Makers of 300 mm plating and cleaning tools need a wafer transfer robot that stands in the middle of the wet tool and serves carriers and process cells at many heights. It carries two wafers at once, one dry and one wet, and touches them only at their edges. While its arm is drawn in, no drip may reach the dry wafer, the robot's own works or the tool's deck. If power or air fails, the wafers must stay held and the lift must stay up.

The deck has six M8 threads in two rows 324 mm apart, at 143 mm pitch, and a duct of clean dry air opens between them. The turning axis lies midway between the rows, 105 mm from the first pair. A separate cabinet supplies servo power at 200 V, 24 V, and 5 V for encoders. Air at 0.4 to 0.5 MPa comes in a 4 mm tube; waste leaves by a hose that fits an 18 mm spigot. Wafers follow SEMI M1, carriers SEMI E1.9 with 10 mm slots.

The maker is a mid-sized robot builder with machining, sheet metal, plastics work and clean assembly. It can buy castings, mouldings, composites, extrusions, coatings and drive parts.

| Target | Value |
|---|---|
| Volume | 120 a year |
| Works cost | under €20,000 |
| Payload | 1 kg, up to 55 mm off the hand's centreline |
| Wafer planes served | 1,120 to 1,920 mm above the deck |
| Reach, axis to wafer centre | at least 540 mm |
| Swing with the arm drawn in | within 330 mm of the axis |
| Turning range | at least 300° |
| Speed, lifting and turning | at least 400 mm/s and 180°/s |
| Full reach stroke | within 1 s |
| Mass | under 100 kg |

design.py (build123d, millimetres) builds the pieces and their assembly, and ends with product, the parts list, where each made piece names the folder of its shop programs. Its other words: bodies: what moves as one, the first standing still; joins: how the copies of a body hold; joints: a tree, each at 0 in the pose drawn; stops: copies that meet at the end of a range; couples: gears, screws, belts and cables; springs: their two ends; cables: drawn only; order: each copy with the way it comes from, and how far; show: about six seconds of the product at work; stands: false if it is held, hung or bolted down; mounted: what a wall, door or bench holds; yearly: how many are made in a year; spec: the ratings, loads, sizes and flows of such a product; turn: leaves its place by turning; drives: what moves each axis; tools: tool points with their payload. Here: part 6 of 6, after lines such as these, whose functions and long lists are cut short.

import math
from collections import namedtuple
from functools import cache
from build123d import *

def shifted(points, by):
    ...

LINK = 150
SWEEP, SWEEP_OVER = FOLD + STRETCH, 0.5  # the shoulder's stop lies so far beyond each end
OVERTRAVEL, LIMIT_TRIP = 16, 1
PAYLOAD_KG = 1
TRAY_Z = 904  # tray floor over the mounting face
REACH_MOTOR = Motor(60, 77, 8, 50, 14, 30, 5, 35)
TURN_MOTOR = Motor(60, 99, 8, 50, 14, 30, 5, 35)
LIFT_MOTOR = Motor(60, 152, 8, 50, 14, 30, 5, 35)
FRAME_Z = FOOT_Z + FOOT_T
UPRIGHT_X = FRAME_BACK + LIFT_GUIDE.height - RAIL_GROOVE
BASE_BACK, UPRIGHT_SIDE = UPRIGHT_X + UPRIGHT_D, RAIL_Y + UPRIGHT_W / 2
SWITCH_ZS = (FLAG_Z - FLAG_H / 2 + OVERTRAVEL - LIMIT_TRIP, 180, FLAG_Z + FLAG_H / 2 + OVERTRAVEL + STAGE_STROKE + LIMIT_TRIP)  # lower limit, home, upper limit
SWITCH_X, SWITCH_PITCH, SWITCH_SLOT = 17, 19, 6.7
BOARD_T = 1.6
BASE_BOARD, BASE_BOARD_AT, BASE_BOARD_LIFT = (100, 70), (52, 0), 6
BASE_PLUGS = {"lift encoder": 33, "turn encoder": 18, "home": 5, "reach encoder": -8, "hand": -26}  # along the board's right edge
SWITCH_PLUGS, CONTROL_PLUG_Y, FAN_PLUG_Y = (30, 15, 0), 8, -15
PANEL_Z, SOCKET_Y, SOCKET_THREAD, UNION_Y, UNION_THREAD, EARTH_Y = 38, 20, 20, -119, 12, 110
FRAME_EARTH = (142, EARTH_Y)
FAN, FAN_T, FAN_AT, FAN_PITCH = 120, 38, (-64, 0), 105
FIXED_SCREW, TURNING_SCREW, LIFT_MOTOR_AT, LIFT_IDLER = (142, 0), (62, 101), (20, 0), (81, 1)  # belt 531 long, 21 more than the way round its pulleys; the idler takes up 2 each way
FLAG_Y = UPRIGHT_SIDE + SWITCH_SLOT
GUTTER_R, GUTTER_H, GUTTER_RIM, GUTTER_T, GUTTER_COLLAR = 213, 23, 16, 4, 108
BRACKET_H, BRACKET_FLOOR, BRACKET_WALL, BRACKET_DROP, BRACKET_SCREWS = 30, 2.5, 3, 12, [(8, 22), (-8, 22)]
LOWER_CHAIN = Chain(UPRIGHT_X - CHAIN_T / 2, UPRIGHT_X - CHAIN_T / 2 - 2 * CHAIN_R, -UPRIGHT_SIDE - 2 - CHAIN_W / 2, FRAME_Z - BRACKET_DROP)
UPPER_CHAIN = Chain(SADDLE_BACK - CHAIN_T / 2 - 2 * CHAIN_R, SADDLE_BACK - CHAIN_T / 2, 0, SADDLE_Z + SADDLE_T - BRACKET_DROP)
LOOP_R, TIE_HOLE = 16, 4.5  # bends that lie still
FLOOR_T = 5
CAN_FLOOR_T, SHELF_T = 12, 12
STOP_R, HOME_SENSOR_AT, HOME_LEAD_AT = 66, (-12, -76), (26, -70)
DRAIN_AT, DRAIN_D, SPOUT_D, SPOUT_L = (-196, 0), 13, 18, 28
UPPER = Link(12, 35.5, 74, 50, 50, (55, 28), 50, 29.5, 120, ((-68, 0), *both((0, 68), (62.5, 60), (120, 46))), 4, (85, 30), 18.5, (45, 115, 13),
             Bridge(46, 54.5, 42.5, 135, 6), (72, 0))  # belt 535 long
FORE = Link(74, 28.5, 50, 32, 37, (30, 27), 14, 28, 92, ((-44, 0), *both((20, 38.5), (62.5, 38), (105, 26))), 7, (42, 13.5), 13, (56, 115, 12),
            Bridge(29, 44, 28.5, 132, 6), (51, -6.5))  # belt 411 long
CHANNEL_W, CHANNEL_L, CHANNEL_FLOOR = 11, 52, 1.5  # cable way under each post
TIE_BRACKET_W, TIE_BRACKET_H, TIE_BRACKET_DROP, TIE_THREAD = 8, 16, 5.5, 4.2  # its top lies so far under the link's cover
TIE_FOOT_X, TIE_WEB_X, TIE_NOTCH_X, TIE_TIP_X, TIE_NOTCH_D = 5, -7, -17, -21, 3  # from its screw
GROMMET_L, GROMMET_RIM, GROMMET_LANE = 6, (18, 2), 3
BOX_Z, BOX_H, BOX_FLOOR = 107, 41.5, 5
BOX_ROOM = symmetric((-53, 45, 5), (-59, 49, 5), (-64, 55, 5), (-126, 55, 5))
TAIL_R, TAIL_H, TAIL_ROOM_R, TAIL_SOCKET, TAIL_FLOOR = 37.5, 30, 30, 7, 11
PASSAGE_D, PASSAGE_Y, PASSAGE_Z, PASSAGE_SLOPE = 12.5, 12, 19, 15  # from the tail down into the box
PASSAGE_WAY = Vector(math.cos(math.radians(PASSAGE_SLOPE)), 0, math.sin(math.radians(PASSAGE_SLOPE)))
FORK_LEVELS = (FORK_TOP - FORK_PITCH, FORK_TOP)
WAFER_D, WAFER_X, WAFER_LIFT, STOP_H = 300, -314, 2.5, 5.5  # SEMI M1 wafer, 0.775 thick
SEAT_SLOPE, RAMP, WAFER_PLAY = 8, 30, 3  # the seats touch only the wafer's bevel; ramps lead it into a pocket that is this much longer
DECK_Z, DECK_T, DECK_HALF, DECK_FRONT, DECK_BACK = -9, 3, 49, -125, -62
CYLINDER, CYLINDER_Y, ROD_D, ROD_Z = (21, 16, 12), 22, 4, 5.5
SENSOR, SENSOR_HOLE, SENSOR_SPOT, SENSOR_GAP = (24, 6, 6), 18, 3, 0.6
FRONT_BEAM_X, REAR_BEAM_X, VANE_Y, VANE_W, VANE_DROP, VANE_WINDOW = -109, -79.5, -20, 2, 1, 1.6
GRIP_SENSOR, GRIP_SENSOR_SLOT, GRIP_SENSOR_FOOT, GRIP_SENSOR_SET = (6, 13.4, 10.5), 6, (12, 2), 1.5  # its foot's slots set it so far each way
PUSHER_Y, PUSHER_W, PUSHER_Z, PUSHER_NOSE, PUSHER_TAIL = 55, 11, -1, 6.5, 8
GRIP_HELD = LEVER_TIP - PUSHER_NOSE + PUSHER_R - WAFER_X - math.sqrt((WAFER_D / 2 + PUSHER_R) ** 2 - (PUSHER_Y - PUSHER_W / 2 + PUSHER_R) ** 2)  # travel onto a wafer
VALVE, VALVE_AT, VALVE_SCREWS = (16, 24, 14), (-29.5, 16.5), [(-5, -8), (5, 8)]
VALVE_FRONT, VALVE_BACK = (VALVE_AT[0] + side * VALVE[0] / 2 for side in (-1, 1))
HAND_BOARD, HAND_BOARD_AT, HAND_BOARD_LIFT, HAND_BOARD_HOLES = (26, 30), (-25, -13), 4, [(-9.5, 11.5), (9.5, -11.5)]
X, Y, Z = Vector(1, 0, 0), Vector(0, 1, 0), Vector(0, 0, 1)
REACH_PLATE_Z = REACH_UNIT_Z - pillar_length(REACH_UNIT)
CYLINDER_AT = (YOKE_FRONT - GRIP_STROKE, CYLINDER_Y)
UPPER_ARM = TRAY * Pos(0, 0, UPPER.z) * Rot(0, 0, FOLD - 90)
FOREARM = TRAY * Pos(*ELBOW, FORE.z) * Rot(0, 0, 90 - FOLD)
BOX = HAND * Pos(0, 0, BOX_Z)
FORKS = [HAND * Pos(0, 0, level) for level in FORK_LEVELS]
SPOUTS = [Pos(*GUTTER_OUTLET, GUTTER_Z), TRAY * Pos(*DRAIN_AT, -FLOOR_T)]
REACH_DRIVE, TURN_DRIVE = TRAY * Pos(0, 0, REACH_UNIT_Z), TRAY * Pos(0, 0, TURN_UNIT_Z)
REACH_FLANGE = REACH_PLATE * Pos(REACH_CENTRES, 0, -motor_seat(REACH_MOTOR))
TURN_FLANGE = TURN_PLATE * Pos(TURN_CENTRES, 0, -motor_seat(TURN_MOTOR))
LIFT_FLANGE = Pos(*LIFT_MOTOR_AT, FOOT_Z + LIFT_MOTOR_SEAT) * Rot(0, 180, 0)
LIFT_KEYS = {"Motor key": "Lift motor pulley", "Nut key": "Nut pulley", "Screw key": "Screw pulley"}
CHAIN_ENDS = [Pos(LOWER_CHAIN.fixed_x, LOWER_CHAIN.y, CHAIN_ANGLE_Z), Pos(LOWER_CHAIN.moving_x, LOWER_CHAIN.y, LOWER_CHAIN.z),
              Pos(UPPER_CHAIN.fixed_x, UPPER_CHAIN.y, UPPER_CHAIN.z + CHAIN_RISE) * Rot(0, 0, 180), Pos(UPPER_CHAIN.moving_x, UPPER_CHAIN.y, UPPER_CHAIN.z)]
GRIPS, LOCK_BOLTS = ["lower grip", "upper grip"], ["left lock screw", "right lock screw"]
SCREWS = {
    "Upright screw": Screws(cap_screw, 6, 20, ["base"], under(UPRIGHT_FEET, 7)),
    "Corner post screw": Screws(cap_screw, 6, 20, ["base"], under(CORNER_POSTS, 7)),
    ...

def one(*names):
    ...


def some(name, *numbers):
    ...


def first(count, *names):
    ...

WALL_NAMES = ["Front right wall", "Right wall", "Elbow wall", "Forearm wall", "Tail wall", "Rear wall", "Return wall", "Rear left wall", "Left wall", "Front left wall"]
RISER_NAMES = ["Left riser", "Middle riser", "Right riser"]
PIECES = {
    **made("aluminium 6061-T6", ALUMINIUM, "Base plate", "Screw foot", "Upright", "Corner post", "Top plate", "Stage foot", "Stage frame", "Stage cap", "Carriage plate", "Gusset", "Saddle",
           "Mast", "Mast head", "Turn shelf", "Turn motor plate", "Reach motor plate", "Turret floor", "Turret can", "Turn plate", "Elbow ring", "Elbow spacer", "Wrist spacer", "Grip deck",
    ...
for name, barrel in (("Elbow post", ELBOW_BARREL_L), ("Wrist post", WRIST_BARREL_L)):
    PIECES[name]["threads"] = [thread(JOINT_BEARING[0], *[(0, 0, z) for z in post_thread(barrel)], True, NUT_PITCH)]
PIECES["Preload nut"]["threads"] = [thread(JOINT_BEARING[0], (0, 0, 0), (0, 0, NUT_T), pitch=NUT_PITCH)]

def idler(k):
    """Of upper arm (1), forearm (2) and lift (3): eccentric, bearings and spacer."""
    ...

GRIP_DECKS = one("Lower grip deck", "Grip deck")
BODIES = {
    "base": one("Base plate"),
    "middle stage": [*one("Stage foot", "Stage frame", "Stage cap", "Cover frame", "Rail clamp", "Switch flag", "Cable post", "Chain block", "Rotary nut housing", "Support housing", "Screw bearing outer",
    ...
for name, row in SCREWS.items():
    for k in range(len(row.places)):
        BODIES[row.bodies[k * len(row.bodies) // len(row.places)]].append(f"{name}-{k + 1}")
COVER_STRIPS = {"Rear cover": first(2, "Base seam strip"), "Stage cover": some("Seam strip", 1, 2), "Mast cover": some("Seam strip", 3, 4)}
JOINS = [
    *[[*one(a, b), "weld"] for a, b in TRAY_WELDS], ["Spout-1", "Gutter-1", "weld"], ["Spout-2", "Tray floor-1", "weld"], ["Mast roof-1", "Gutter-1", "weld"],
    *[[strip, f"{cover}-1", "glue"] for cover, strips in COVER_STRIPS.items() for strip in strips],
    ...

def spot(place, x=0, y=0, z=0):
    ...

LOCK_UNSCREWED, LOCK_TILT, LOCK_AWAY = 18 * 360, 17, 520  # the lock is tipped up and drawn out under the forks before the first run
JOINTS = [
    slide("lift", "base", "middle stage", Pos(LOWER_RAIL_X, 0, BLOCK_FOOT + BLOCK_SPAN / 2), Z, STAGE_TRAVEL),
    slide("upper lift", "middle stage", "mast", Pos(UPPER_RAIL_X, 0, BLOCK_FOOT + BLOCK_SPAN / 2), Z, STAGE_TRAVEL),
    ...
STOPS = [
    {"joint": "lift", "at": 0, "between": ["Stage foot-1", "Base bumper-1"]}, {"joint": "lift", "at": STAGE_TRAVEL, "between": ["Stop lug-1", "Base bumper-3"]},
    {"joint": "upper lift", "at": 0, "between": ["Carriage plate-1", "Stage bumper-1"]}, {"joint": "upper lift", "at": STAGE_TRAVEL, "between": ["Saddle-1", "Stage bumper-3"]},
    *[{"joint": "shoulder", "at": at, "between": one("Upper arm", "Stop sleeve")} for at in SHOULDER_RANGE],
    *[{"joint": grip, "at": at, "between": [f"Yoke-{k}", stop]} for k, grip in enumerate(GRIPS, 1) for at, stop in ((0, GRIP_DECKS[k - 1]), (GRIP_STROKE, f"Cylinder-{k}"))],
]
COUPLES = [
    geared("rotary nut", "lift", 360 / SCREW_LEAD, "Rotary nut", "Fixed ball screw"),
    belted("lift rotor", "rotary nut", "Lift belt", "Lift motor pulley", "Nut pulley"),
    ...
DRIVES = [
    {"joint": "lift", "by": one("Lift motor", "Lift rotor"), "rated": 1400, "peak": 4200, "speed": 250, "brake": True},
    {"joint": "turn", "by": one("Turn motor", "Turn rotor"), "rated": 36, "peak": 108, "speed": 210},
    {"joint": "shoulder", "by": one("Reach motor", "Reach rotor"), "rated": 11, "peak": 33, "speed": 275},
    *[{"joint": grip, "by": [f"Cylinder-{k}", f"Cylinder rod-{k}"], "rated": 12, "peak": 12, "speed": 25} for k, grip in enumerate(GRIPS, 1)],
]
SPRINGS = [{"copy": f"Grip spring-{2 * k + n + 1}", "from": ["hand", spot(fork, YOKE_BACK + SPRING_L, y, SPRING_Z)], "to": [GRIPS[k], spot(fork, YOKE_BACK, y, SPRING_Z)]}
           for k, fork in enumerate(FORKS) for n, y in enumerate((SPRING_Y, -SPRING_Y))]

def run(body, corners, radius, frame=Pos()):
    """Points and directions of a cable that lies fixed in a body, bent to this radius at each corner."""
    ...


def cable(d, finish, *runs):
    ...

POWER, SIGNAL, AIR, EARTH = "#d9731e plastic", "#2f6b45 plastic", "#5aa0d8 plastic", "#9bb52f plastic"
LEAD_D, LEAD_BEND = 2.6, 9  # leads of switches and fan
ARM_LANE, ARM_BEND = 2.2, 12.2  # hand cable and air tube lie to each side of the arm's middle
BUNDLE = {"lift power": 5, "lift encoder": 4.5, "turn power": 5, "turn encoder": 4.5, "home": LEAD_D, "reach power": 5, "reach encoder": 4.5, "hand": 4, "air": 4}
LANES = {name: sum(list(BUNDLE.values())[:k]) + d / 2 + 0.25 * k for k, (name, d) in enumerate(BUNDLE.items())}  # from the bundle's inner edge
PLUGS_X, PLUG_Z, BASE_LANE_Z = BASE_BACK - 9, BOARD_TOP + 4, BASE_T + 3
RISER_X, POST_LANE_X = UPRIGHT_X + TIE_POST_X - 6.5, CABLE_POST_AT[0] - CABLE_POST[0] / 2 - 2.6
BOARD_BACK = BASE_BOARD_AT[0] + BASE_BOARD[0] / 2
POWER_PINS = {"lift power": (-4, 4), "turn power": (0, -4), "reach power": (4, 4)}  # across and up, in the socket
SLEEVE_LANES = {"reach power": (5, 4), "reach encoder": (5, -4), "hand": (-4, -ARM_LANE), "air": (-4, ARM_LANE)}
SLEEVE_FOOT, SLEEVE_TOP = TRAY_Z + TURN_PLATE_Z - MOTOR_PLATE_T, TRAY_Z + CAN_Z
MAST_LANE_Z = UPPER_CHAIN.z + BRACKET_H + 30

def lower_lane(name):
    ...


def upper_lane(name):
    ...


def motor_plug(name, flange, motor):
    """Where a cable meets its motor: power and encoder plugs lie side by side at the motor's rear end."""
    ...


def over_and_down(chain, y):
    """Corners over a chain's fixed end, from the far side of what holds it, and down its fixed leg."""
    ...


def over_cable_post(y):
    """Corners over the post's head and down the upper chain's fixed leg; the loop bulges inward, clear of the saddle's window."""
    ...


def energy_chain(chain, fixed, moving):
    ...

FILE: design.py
def lower_loop(name, *onward):
    """From socket, board or union up the tie posts, through the lower chain, and on over the foot."""
    y, k = lower_lane(name), list(BUNDLE).index(name)
    if "power" in name:
        x, across, z = FIXED_SCREW[0] - 4 - 3 * k, POWER_PINS[name][0] - SOCKET_Y, POWER_PINS[name][1] + PANEL_Z
        start = [(PLUGS_X, across, z), (x, across, z), (x, y, BASE_LANE_Z + 5), (RISER_X, y, BASE_LANE_Z + 5)]
    elif name == "air":
        start = [(PLUGS_X, UNION_Y, PANEL_Z), (RISER_X, UNION_Y, PANEL_Z), (RISER_X, UNION_Y, 90), (RISER_X, y, 130)]
    else:
        x = BASE_BOARD_AT[0] + BASE_PLUGS[name]
        start = [(x, -BASE_BOARD[1] / 2, PLUG_Z), (x, y, BASE_LANE_Z), (RISER_X, y, BASE_LANE_Z)]
    out = [(LOWER_CHAIN.moving_x, y, LOWER_CHAIN.z), (LOWER_CHAIN.moving_x, y, LOWER_CHAIN.z + BRACKET_H + LOOP_R + 2)]
    return [*run("base", [*start, *over_and_down(LOWER_CHAIN, y)], min(LOOP_R, 3.2 * BUNDLE[name])), *run("middle stage", [*out, *onward], LOOP_R)]


def upper_loop(name, *onward):
    """Round the foot's corner, up the cable post, through the upper chain, and on up the mast."""
    lane, y, aside, crest, low = lower_lane(name), upper_lane(name), LANES[name] - LANES["turn power"], LOWER_CHAIN.z + BRACKET_H + LOOP_R + 2, FRAME_Z + 3
    down, x, skew = LOWER_CHAIN.moving_x - 2 * LOOP_R, POST_LANE_X - aside, 0.4 * aside
    foot = [(down, lane, crest), (down, lane, low), (-37 - skew, lane, low), (x, -64 - skew, low), (x, y, low), (x, y, low + 40)]
    post = [(POST_LANE_X, y, low + 130), *over_cable_post(y)]
    return [*lower_loop(name, *foot, *post), *run("mast", [(UPPER_CHAIN.moving_x, y, UPPER_CHAIN.z), (UPPER_CHAIN.moving_x, y, MAST_LANE_Z), *onward], LOOP_R)]


def to_lift_motor(name):
    (_, y, z), x, low = motor_plug(name, LIFT_FLANGE, LIFT_MOTOR).position, LIFT_MOTOR_AT[0] - 4 - LANES[name], LOWER_CHAIN.z + BRACKET_H + LOOP_R + 2
    return lower_loop(name, (x, lower_lane(name), low), (x, y, low), (x, y, z - 34))


def to_turn_motor(name):
    x, y, z = motor_plug(name, TURN_FLANGE, TURN_MOTOR).position
    return upper_loop(name, (x, y, z - 50), (x, y, z + 4))


def to_turret(name):
    x, y = SLEEVE_LANES[name]
    return upper_loop(name, (x, y, SLEEVE_FOOT - 140), (x, y, SLEEVE_FOOT + 2))


def to_reach_motor(name):
    (x, y), (plug_x, plug_y, z) = SLEEVE_LANES[name], motor_plug(name, REACH_FLANGE, REACH_MOTOR).position
    low = SLEEVE_TOP + LOOP_R + 3
    return [*to_turret(name), *run("turret", [(x, y, SLEEVE_TOP), (x, y, low), (plug_x, plug_y, low), (plug_x, plug_y, z + 4)], LOOP_R)]


def through_link(body, frame, link, side, start):
    """Out of one post, over the tie bracket, down into the channel and up into the next post."""
    y, low, crest = ARM_LANE * side, CHANNEL_FLOOR + ARM_LANE, link.height - TIE_BRACKET_DROP + BUNDLE["hand"] / 2
    tied = shifted([(TIE_TIP_X, y, crest), (0, y, crest)], link.tie)
    return run(body, [(-4, y, start), (-4, y, crest), *tied, (LINK - 38, y, low), (LINK + 2, y, low), (LINK + 2, y, low + 13)], ARM_BEND, frame)


def to_hand(name, end):
    (x, y), side = SLEEVE_LANES[name], 1 if name == "air" else -1
    lane, plate = GROMMET_LANE * side, TRAY_Z + REACH_PLATE_Z
    post = run("turret", [(x, y, SLEEVE_TOP), (x, y, plate - 80), (0, lane, plate - 40), (0, lane, plate)], LOOP_R)
    links = [*through_link("upper arm", UPPER_ARM, UPPER, side, 14), *through_link("forearm", FOREARM, FORE, side, 12)]
    return [*to_turret(name), *post, *links, *run("hand", [(4, ARM_LANE * side, 10), (4, ARM_LANE * side, 24), end], ARM_BEND, BOX)]


def to_switch(k):
    x, y, z = UPRIGHT_X + SWITCH_X + 4, FLAG_Y, SWITCH_ZS[k]
    out, plug = x + 10 + 4 * k, BASE_BOARD_AT[0] + SWITCH_PLUGS[k]
    return run("base", [(plug, BASE_BOARD[1] / 2, PLUG_Z), (plug, y + 4 * k, PLUG_Z), (out, y + 4 * k, PLUG_Z), (out, y, z), (x, y, z)], LEAD_BEND)


def to_gripper(k, y, end_x, end_y, start_x):
    """From the tail through a passage onto deck k."""
    level, deck = PASSAGE_Z + (2.5 if k else -2.5), FORK_LEVELS[k] + DECK_Z + DECK_T - BOX_Z + 3
    mouth = Vector(start_x, y, level) - PASSAGE_WAY * (start_x - BOX_ROOM[0][0] - 1)
    return run("hand", [(start_x, y, level), mouth, (DECK_BACK + 1.5, end_y, deck), (end_x, end_y, deck)], 7.5, BOX)


HAND_PLUG_Z = TAIL_FLOOR + HAND_BOARD_LIFT + BOARD_T + 2
SENSOR_LEAD_ENDS = [(FRONT_BEAM_X, VANE_Y + GRIP_SENSOR[1] / 2 + 0.9), (REAR_BEAM_X + GRIP_SENSOR[0] / 2, VANE_Y)]
CONTROL_ROUTE = [(PLUGS_X, SOCKET_Y, PANEL_Z), (FIXED_SCREW[0], SOCKET_Y, PANEL_Z), (BOARD_BACK + 15, CONTROL_PLUG_Y, PLUG_Z + 1), (BOARD_BACK, CONTROL_PLUG_Y, PLUG_Z + 1)]
FAN_ROUTE = [(BOARD_BACK, FAN_PLUG_Y, PLUG_Z), (BOARD_BACK + 11, FAN_PLUG_Y, PLUG_Z), (BOARD_BACK + 11, -42, BASE_LANE_Z), (FAN_AT[0] + FAN / 2, -42, BASE_LANE_Z)]
EARTH_ROUTE = [(PLUGS_X, -SOCKET_Y + 4, PANEL_Z - 4), (FIXED_SCREW[0] + 22, -SOCKET_Y + 4, PANEL_Z - 4), (FIXED_SCREW[0] + 22, 25, 22), (FIXED_SCREW[0], 32, 20),
               (FRAME_EARTH[0], EARTH_Y - 4, 18)]
COVER_EARTH_ROUTE = [(FRAME_EARTH[0] + 4, EARTH_Y, 18), (RISER_X, EARTH_Y, PANEL_Z), (BASE_BACK - 11, EARTH_Y, PANEL_Z)]
CABLES = [
    energy_chain(LOWER_CHAIN, "base", "middle stage"), energy_chain(UPPER_CHAIN, "middle stage", "mast"),
    *[cable(BUNDLE[f"{axis} {kind}"], finish, way(f"{axis} {kind}")) for axis, way in (("lift", to_lift_motor), ("turn", to_turn_motor), ("reach", to_reach_motor))
      for kind, finish in (("power", POWER), ("encoder", SIGNAL))],
    cable(BUNDLE["hand"], SIGNAL, to_hand("hand", (HAND_BOARD_AT[0] + 8, -8, HAND_PLUG_Z + 4))),
    cable(BUNDLE["air"], AIR, to_hand("air", (VALVE_BACK, 8, 22))),
    cable(BUNDLE["home"], SIGNAL, upper_loop("home", (*HOME_LEAD_AT, MAST_LANE_Z + 100), (*HOME_LEAD_AT, SLEEVE_FOOT)),
          run("mast", [(*HOME_LEAD_AT, -10), (*HOME_LEAD_AT, SHELF_T + 3), (HOME_SENSOR_AT[0] + SENSOR[0], HOME_SENSOR_AT[1], SHELF_T + 3)], 8, TURN_DRIVE)),
    cable(8, SIGNAL, run("base", CONTROL_ROUTE, 25)),
    *[cable(LEAD_D, SIGNAL, to_switch(k)) for k in range(len(SWITCH_ZS))],
    cable(LEAD_D, "black rubber", run("base", FAN_ROUTE, LEAD_BEND)),
    *[cable(3, EARTH, run("base", route, LEAD_BEND)) for route in (EARTH_ROUTE, COVER_EARTH_ROUTE)],
    *[cable(2.5, AIR, to_gripper(k, PASSAGE_Y + 1.5, CYLINDER_AT[0], CYLINDER_Y - 6.5, VALVE_FRONT)) for k in range(2)],
    *[cable(1.6, SIGNAL, to_gripper(k, -PASSAGE_Y - 3 * n + 0.5, *end, HAND_BOARD_AT[0] - 10)) for k in range(2) for n, end in enumerate(SENSOR_LEAD_ENDS)],
    cable(2, "black rubber", run("hand", [(HAND_BOARD_AT[0] - 2, -3, HAND_PLUG_Z + 1), (HAND_BOARD_AT[0] - 2, VALVE_AT[1] - VALVE[1] / 2, HAND_PLUG_Z + 1)], 6, BOX)),
]


def put(names, way=Z, travel=60):
    return [{"put": names, "from": list(way), "travel": travel}]


def wound(name):
    """The belts are endless: each is hung round its shafts as the drive goes together, and laid on its pulleys at this step"""
    return [{"put": one(name), "in_place": "wound"}]


def driven(name, numbers=None):
    """Steps for a set of screws: those that point the same way go in together."""
    row, ways = SCREWS[name], {}
    for k in numbers or range(1, len(row.places) + 1):
        ways.setdefault(tuple(round(v, 6) for v in Plane(row.places[k - 1]).z_dir), []).append(f"{name}-{k}")
    return [step for way, names in ways.items() for step in put(names, way, row.length + 2)]


def share(name, k, parts=2):
    """The k-th share of a set of screws."""
    count = len(SCREWS[name].places) // parts
    return driven(name, range((k - 1) * count + 1, k * count + 1))


def group(name, steps, way=Z, travel=60):
    return [{"group": name, "steps": steps}, *put([f"@{name}"], way, travel)]


def idler_steps(k, way=Z):
    """Bearings and spacer go onto the eccentric from its foot; it is set in against the belt once that lies on its pulleys."""
    screw = driven("Large idler screw") if k == 1 else share("Idler screw", k - 1)
    stud, outer, inner, spacer = idler(k)
    return [*group(f"idler {k}", [step for name in (stud, inner, outer, spacer) for step in put([name], -way)], way), *screw]


def tie_steps(k):
    return [*put([f"Tie bracket-{k}"]), *share("Tie bracket screw", k)]


def bracket_steps(k, way=-X):
    return [*put([f"Chain bracket-{k}"], way), *share("Chain bracket screw", k, len(CHAIN_ENDS))]


def chain_block_steps(k):
    return [*group(f"chain block {k}", [*put([f"Chain block-{k}"]), *bracket_steps(2 * k)]), *share("Chain block screw", k)]


def drive_steps(axis, bars):
    """Reducer, pillars, motor plate, motor, pulleys and belt, from below."""
    motor = [*put(one(f"{axis} motor", f"{axis} rotor")), *put(one(f"{axis} motor pulley")), *share(f"{axis} pulley screw", 1)]
    plate = [*put(one(f"{axis} motor plate")), *group(f"{axis} motor with pulley", motor, -Z), *put(some("Nut bar", *bars)), *driven(f"{axis} motor screw")]
    return [*put(one(f"{axis} unit housing", f"{axis} unit output", f"{axis} unit input"), -Z), *driven(f"{axis} unit screw"), *put(one(f"{axis} unit pulley"), -Z),
            *share(f"{axis} pulley screw", 2), *put(first(4, f"{axis} pillar"), -Z), *group(f"{axis} motor group", plate, -Z), *driven(f"{axis} pillar screw"), *wound(f"{axis} belt")]


def link_steps(k, link, joint):
    """A link with the next joint, built on the bench."""
    bearings = [put([f"Joint bearing inner-{n}", f"Joint bearing outer-{n}"]) for n in (2 * k - 1, 2 * k)]
    pulley = [*put(one(f"{joint} pulley")), *bearings[0], *put(one(f"{joint} spacer")), *bearings[1]]
    return [*put(one(link)), *put([f"Post dowel-{k}"]), *put(one(f"{joint} post")), *share("Post screw", k), *group(f"{joint} pulley group", pulley, travel=100),
            *put([f"Preload nut-{k}"]), *share("Nut lock screw", k)]


def deck_steps(k):
    return [*put([GRIP_DECKS[k - 1]]), *put([f"Grip rail-{k}"]), *share("Grip rail screw", k), *put([f"Grip block-{k}"], X), *put(some("Grip sensor", 2 * k - 1, 2 * k)),
            *share("Grip sensor screw", k), *put([f"Yoke-{k}"]), *share("Yoke screw", k), *put([f"Cylinder-{k}", f"Cylinder rod-{k}"]), *share("Cylinder screw", k), *share("Rod screw", k),
            {"put": some("Grip spring", 2 * k - 1, 2 * k), "path": [[5, 0, 0], [0, 0, 20]]}]


def lever_steps(k, side):
    """Lever, pusher and block on the bench, then under the yoke's end; side 0 is the left."""
    n = 2 * k - 1 + side
    pair = (4 * k - 3 + side, 4 * k - 1 + side)
    steps = [*put([f"Lever-{n}"]), *put([f"Pusher-{n}"], -Z), *driven("Pusher screw", pair), *put([f"{('Left', 'Right')[side]} lever block-{k}"]), *put(some("Lever washer", *pair)),
             *driven("Lever screw", pair), *driven("Adjuster", [n]), *put([f"Adjuster nut-{n}"], X)]
    return [*group(f"lever {n}", steps, (Y, -Y)[side]), *driven("Block screw", pair)]


def skirt_steps(name):
    rear = [*put([f"{name}-1"]), *put(COVER_STRIPS[name], -X, 20)]
    return [*put([f"{name}-2"], -X, 200), *group(f"rear {name.lower()}", rear, X, 200), *driven(f"{name} screw")]


def fork_steps(k):
    return [*put([f"Fork-{k}"]), *put([f"{side} {name}-{k}" for side in ("Left", "Right") for name in ("hook", "pad")]), *share("Pad screw", k), *share("Hook screw", k)]


MIDDLE_STAGE = [
    *put(one("Stage foot")), *put(one("Rotary nut housing", "Rotary nut inner rings")), *driven("Rotary nut screw"), *put(one("Fixed ball screw", "Rotary nut"), -Z, 770),
    *put(one("Support housing", "Support inner rings")), *driven("Support screw"), *put(one("Turning ball screw", "Lift nut"), travel=80), *put(one("Support nut"), -Z),
    *put(one("Lift motor", "Lift rotor")), *driven("Lift motor screw"), *put(one(*LIFT_KEYS), -Y, 10), *put(one(*LIFT_KEYS.values()), -Z), *driven("Lift pulley screw"),
    *put([*first(2, "Shaft end washer"), "Tab washer-1"], -Z), *put(one("Sleeve nut"), -Z), *driven("Shaft end screw"), *wound("Lift belt"),
    *idler_steps(3, -Z), *put(first(2, "Stage bumper")), *chain_block_steps(1), *put(one("Cable post")), *driven("Cable post screw"), *bracket_steps(3, X),
    *group("frame", [*put(one("Stage frame")), *put(first(2, "Frame dowel"), -Z), *put(some("Frame dowel", 3, 4)),
                     *put([*first(4, "Lower block"), "Rail clamp-1"], X), *driven("Lower block screw"), *put(first(2, "Upper rail"), -X), *driven("Upper rail screw"),
                     *put(first(2, "Stop lug"), X), *driven("Stop lug screw"), *put(one("Switch flag"), X), *driven("Flag screw")], travel=830),
    *driven("Frame screw"),
]
TURN_GROUP = [*put(one("Turn shelf")), *drive_steps("Turn", (1, 2)), *put(one("Cable sleeve"), travel=110), *driven("Sleeve screw"), *put(one("Home sensor")), *driven("Home sensor screw"),
              *share("Stop screw", 1)]
CARRIAGE = [
    *put(one("Carriage plate")), *put(first(2, "Gusset"), -X), *driven("Gusset screw"), *put([*first(4, "Upper block"), "Rail clamp-2"], X), *driven("Upper block screw"), *put(one("Saddle")), *driven("Saddle screw"),
    *chain_block_steps(2), *put(one("Mast")), *share("Mast screw", 1, 3), *group("turn drive", TURN_GROUP, travel=350), *share("Mast screw", 2, 3),
    *put(one("Mast head")), *share("Mast screw", 3, 3), *put(first(2, "Hatch"), X), *driven("Hatch screw"),
]
REACH_GROUP = [
    *put(one("Turn plate")), *drive_steps("Reach", (3, 4)), *group("shoulder shaft", [*put(one("Shoulder shaft")), *put(one("Post bearing inner", "Post bearing outer"))]),
    *put(one("Shoulder post"), travel=120), *group("post clamp", [*put(one("Post clamp")), *put(one("Clamp dowel"), -X)], -X), *driven("Shoulder post screw"),
    *put(one("Grommet"), -Z), *put(one("Shoulder dowel")),
]
TRAY_GROUP = [*put(one("Tray floor")), *put(["Spout-2"], -Z), *[step for name in RISER_NAMES + WALL_NAMES[1:-1] + ["Tray shelf", WALL_NAMES[0], WALL_NAMES[-1], "Tray lip"] for step in put(one(name), travel=150)]]
HAND_GROUP = [
    *put(one("Wrist box")), *put(first(2, "Fork dowel")), *driven("Lower jack screw"), *group("lower deck", deck_steps(1)), *group("upper deck", deck_steps(2)), *driven("Deck screw"),
    *group("lower fork", fork_steps(1)), *put(one("Root spacer")), *group("upper fork", [*fork_steps(2), *driven("Upper jack screw")]), *put(one("Root strip")), *driven("Root screw"),
    *put(one("Lid gasket")), *put(one("Lid")), *driven("Lid screw"),
    *[step for k, way in ((1, Y), (2, -Y)) for names in ([f"Side gasket-{k}"], [f"Side frame-{k}"], some("Shutter", k, k + 2), [f"Side plate-{k}"]) for step in put(names, way)],
    *driven("Side screw"),
    *[step for k in (2, 1) for side in (0, 1) for step in lever_steps(k, side)],
]
VALVE_GROUP = [*put(one("Valves")), *put(one("Purge nozzle"), X), *put(["Exhaust throttle-1"], X), *put(["Exhaust throttle-2"], X)]
REAR_PANEL = [*put(one("Rear cover")), *put(one("Power socket", "Signal socket", "Air union"), X), *put([*first(2, "Socket nut"), "Union nut-1"], -X), *driven("Earth screw"),
              *put(one("Earth washer"), -X), *put(one("Earth nut"), -X), *put(COVER_STRIPS["Rear cover"], -X, 20)]
ORDER = [
    *put(one("Base plate")), *put(first(4, "Upright dowel")), *put(first(4, "Interface board spacer")), *put(one("Interface board")), *put(first(4, "Roof spacer")), *put(one("Board roof")),
    *driven("Interface board screw"), *put(one("Fan")), *driven("Fan screw"),
    *driven("Levelling screw"), *put(["Earth washer-2"]), *driven("Frame earth screw"), *put(one("Screw foot")), *driven("Screw foot bolt"),
    *put(first(2, "Stop post")), *driven("Stop post screw"), *put(first(2, "Base bumper")), *put(first(2, "Upright")), *driven("Upright screw"), *put(first(2, "Lower rail"), -X), *driven("Lower rail screw"),
    *put(first(3, "Lift switch"), Y), *driven("Switch screw"), *put(first(2, "Tie post"), -Y), *put(one("Chain angle"), -Y), *driven("Chain angle screw"), *bracket_steps(1),
    *group("middle stage", MIDDLE_STAGE, travel=830),
    *group("carriage", CARRIAGE, travel=760),
    *group("stage cap", [*put(one("Stage cap")), *put(one("Screw bearing inner", "Screw bearing outer"), -Z), *put(some("Stage bumper", 3, 4), -Z)], travel=100),
    *driven("Stage cap screw"), *driven("Lift nut screw"),
    *put(first(2, "Corner post")), *driven("Corner post screw"),
    *group("top plate", [*put(one("Top plate")), *put(some("Upright dowel", 5, 6), -Z), *put(some("Base bumper", 3, 4), -Z)], travel=100), *driven("Top plate screw"),
    *put(one("Front cover"), -X, 180), *group("rear panel", REAR_PANEL, X, 180), *driven("Base cover screw"),
    *put(one("Cover frame"), travel=100), *driven("Cover frame screw"), *skirt_steps("Stage cover"),
    *group("gutter", [*put(one("Gutter")), *put(one("Spout", "Mast roof"), -Z)]), *driven("Gutter screw"), *skirt_steps("Mast cover"),
    *group("turret", [*put(one("Turret can")), *put(one("Turret floor"), -Z), *driven("Can screw"), *share("Stop screw", 2), *driven("Home target")], travel=230), *driven("Turret screw"),
    *group("reach drive", REACH_GROUP, travel=170), *driven("Turn plate screw"), *put(one("Hub gasket")), *put(one("Tray gasket")), *put(one("White ring")),
    *group("hub", [*put(one("Hub")), *put(one("Shoulder seal")), *put(one("Stop pin")), *put(one("Stop sleeve"))]), *driven("Hub screw"), *group("tray", TRAY_GROUP), *driven("Tray screw"),
    *group("upper arm", link_steps(1, "Upper arm", "Elbow"), travel=150), *driven("Shoulder screw"), *put(one("Shoulder pulley")), *driven("Shoulder pulley screw"), *wound("Upper arm belt"),
    *idler_steps(1), *tie_steps(1), *put(one("Collar bridge")), *driven("Bridge screw"), *put(one("Upper arm gasket"), travel=100), *put(one("Elbow collar"), travel=100), *put(one("Collar gasket")),
    *group("elbow ring", [*put(one("Elbow ring")), *put(["Joint seal-1"])]), *driven("Collar screw"), *put(one("Upper arm cover")), *driven("Upper arm cover screw"),
    *put(one("Shipping lock"), travel=150), *driven("Lock screw"),
    *group("forearm", link_steps(2, "Forearm", "Wrist"), travel=80), *driven("Elbow screw"), *wound("Forearm belt"), *idler_steps(2), *tie_steps(2), *put(one("Seam bridge")),
    *put(one("Forearm gasket")), *put(one("Forearm cover")), *driven("Forearm cover screw"), *group("wrist ring", [*put(one("Wrist ring")), *put(["Joint seal-2"])]), *driven("Wrist ring screw"),
    *group("hand", HAND_GROUP), *driven("Wrist screw"), *group("valves", VALVE_GROUP), *driven("Valve screw"), *put(first(2, "Hand board spacer")), *put(one("Hand board")), *driven("Hand board screw"),
    *put(one("Tail gasket")), *put(one("Tail cover")), *driven("Tail screw"),
]

product = {
    "name": "Hirata AR-WN150CL wafer transfer robot",
    "yearly": 120,
    "pieces": PIECES,
    "bodies": BODIES,
    "joins": JOINS,
    "joints": JOINTS,
    "stops": STOPS,
    "couples": COUPLES,
    "drives": DRIVES,
    "springs": SPRINGS,
    "cables": CABLES,
    "tools": [{"on": "Fork-2", "at": spot(FORKS[1], WAFER_X + WAFER_PLAY / 2, 0, WAFER_LIFT), "payload_kg": PAYLOAD_KG}],  # the middle of the wafer's pocket
    "order": ORDER,
    "show": [
        {"move": dict.fromkeys(LOCK_BOLTS, LOCK_UNSCREWED), "seconds": 0.1},
        {"move": {"lock.turn": LOCK_TILT}, "seconds": 0.1},
        {"move": {"lock.slide": LOCK_AWAY, **dict.fromkeys(LOCK_BOLTS, 0)}, "seconds": 0.4},
        {"move": {"lift": 60}, "seconds": 0.3},
        {"move": {"shoulder": 4 - SWEEP}, "seconds": 0.7},
        {"move": {"lift": 64, **dict.fromkeys(GRIPS, GRIP_HELD)}, "seconds": 0.3},
        {"move": {"shoulder": 0}, "seconds": 0.7},
        {"move": {"lift": 320, "turn": 120}, "seconds": 1.1},
        {"move": {"shoulder": 4 - SWEEP}, "seconds": 0.7},
        {"move": {"lift": 316, **dict.fromkeys(GRIPS, 0)}, "seconds": 0.3},
        {"move": {"shoulder": 0}, "seconds": 0.7},
        {"move": {"lift": OVERTRAVEL, "turn": 0}, "seconds": 1.3},
    ],
    "stands": False,  # it is bolted down inside the tool, whose interlocked doors keep hands from its pinch points
    "mounted": one("Base plate"),
    "spec": {
        "grams": 72000,
        "loads": [{"on": "Fork-2", "newtons": 9.8 * PAYLOAD_KG, "way": [0, 0, -1], "at": spot(FORKS[1], WAFER_X, PUSHER_Y)}],
        "flows": [{"of": "water", "bar": 0, "in": spot(place, z=top), "out": spot(place, z=1 - SPOUT_L), "bore": DRAIN_D - 1} for place, top in zip(SPOUTS, (GUTTER_T - 1, FLOOR_T - 1))],
    },
}
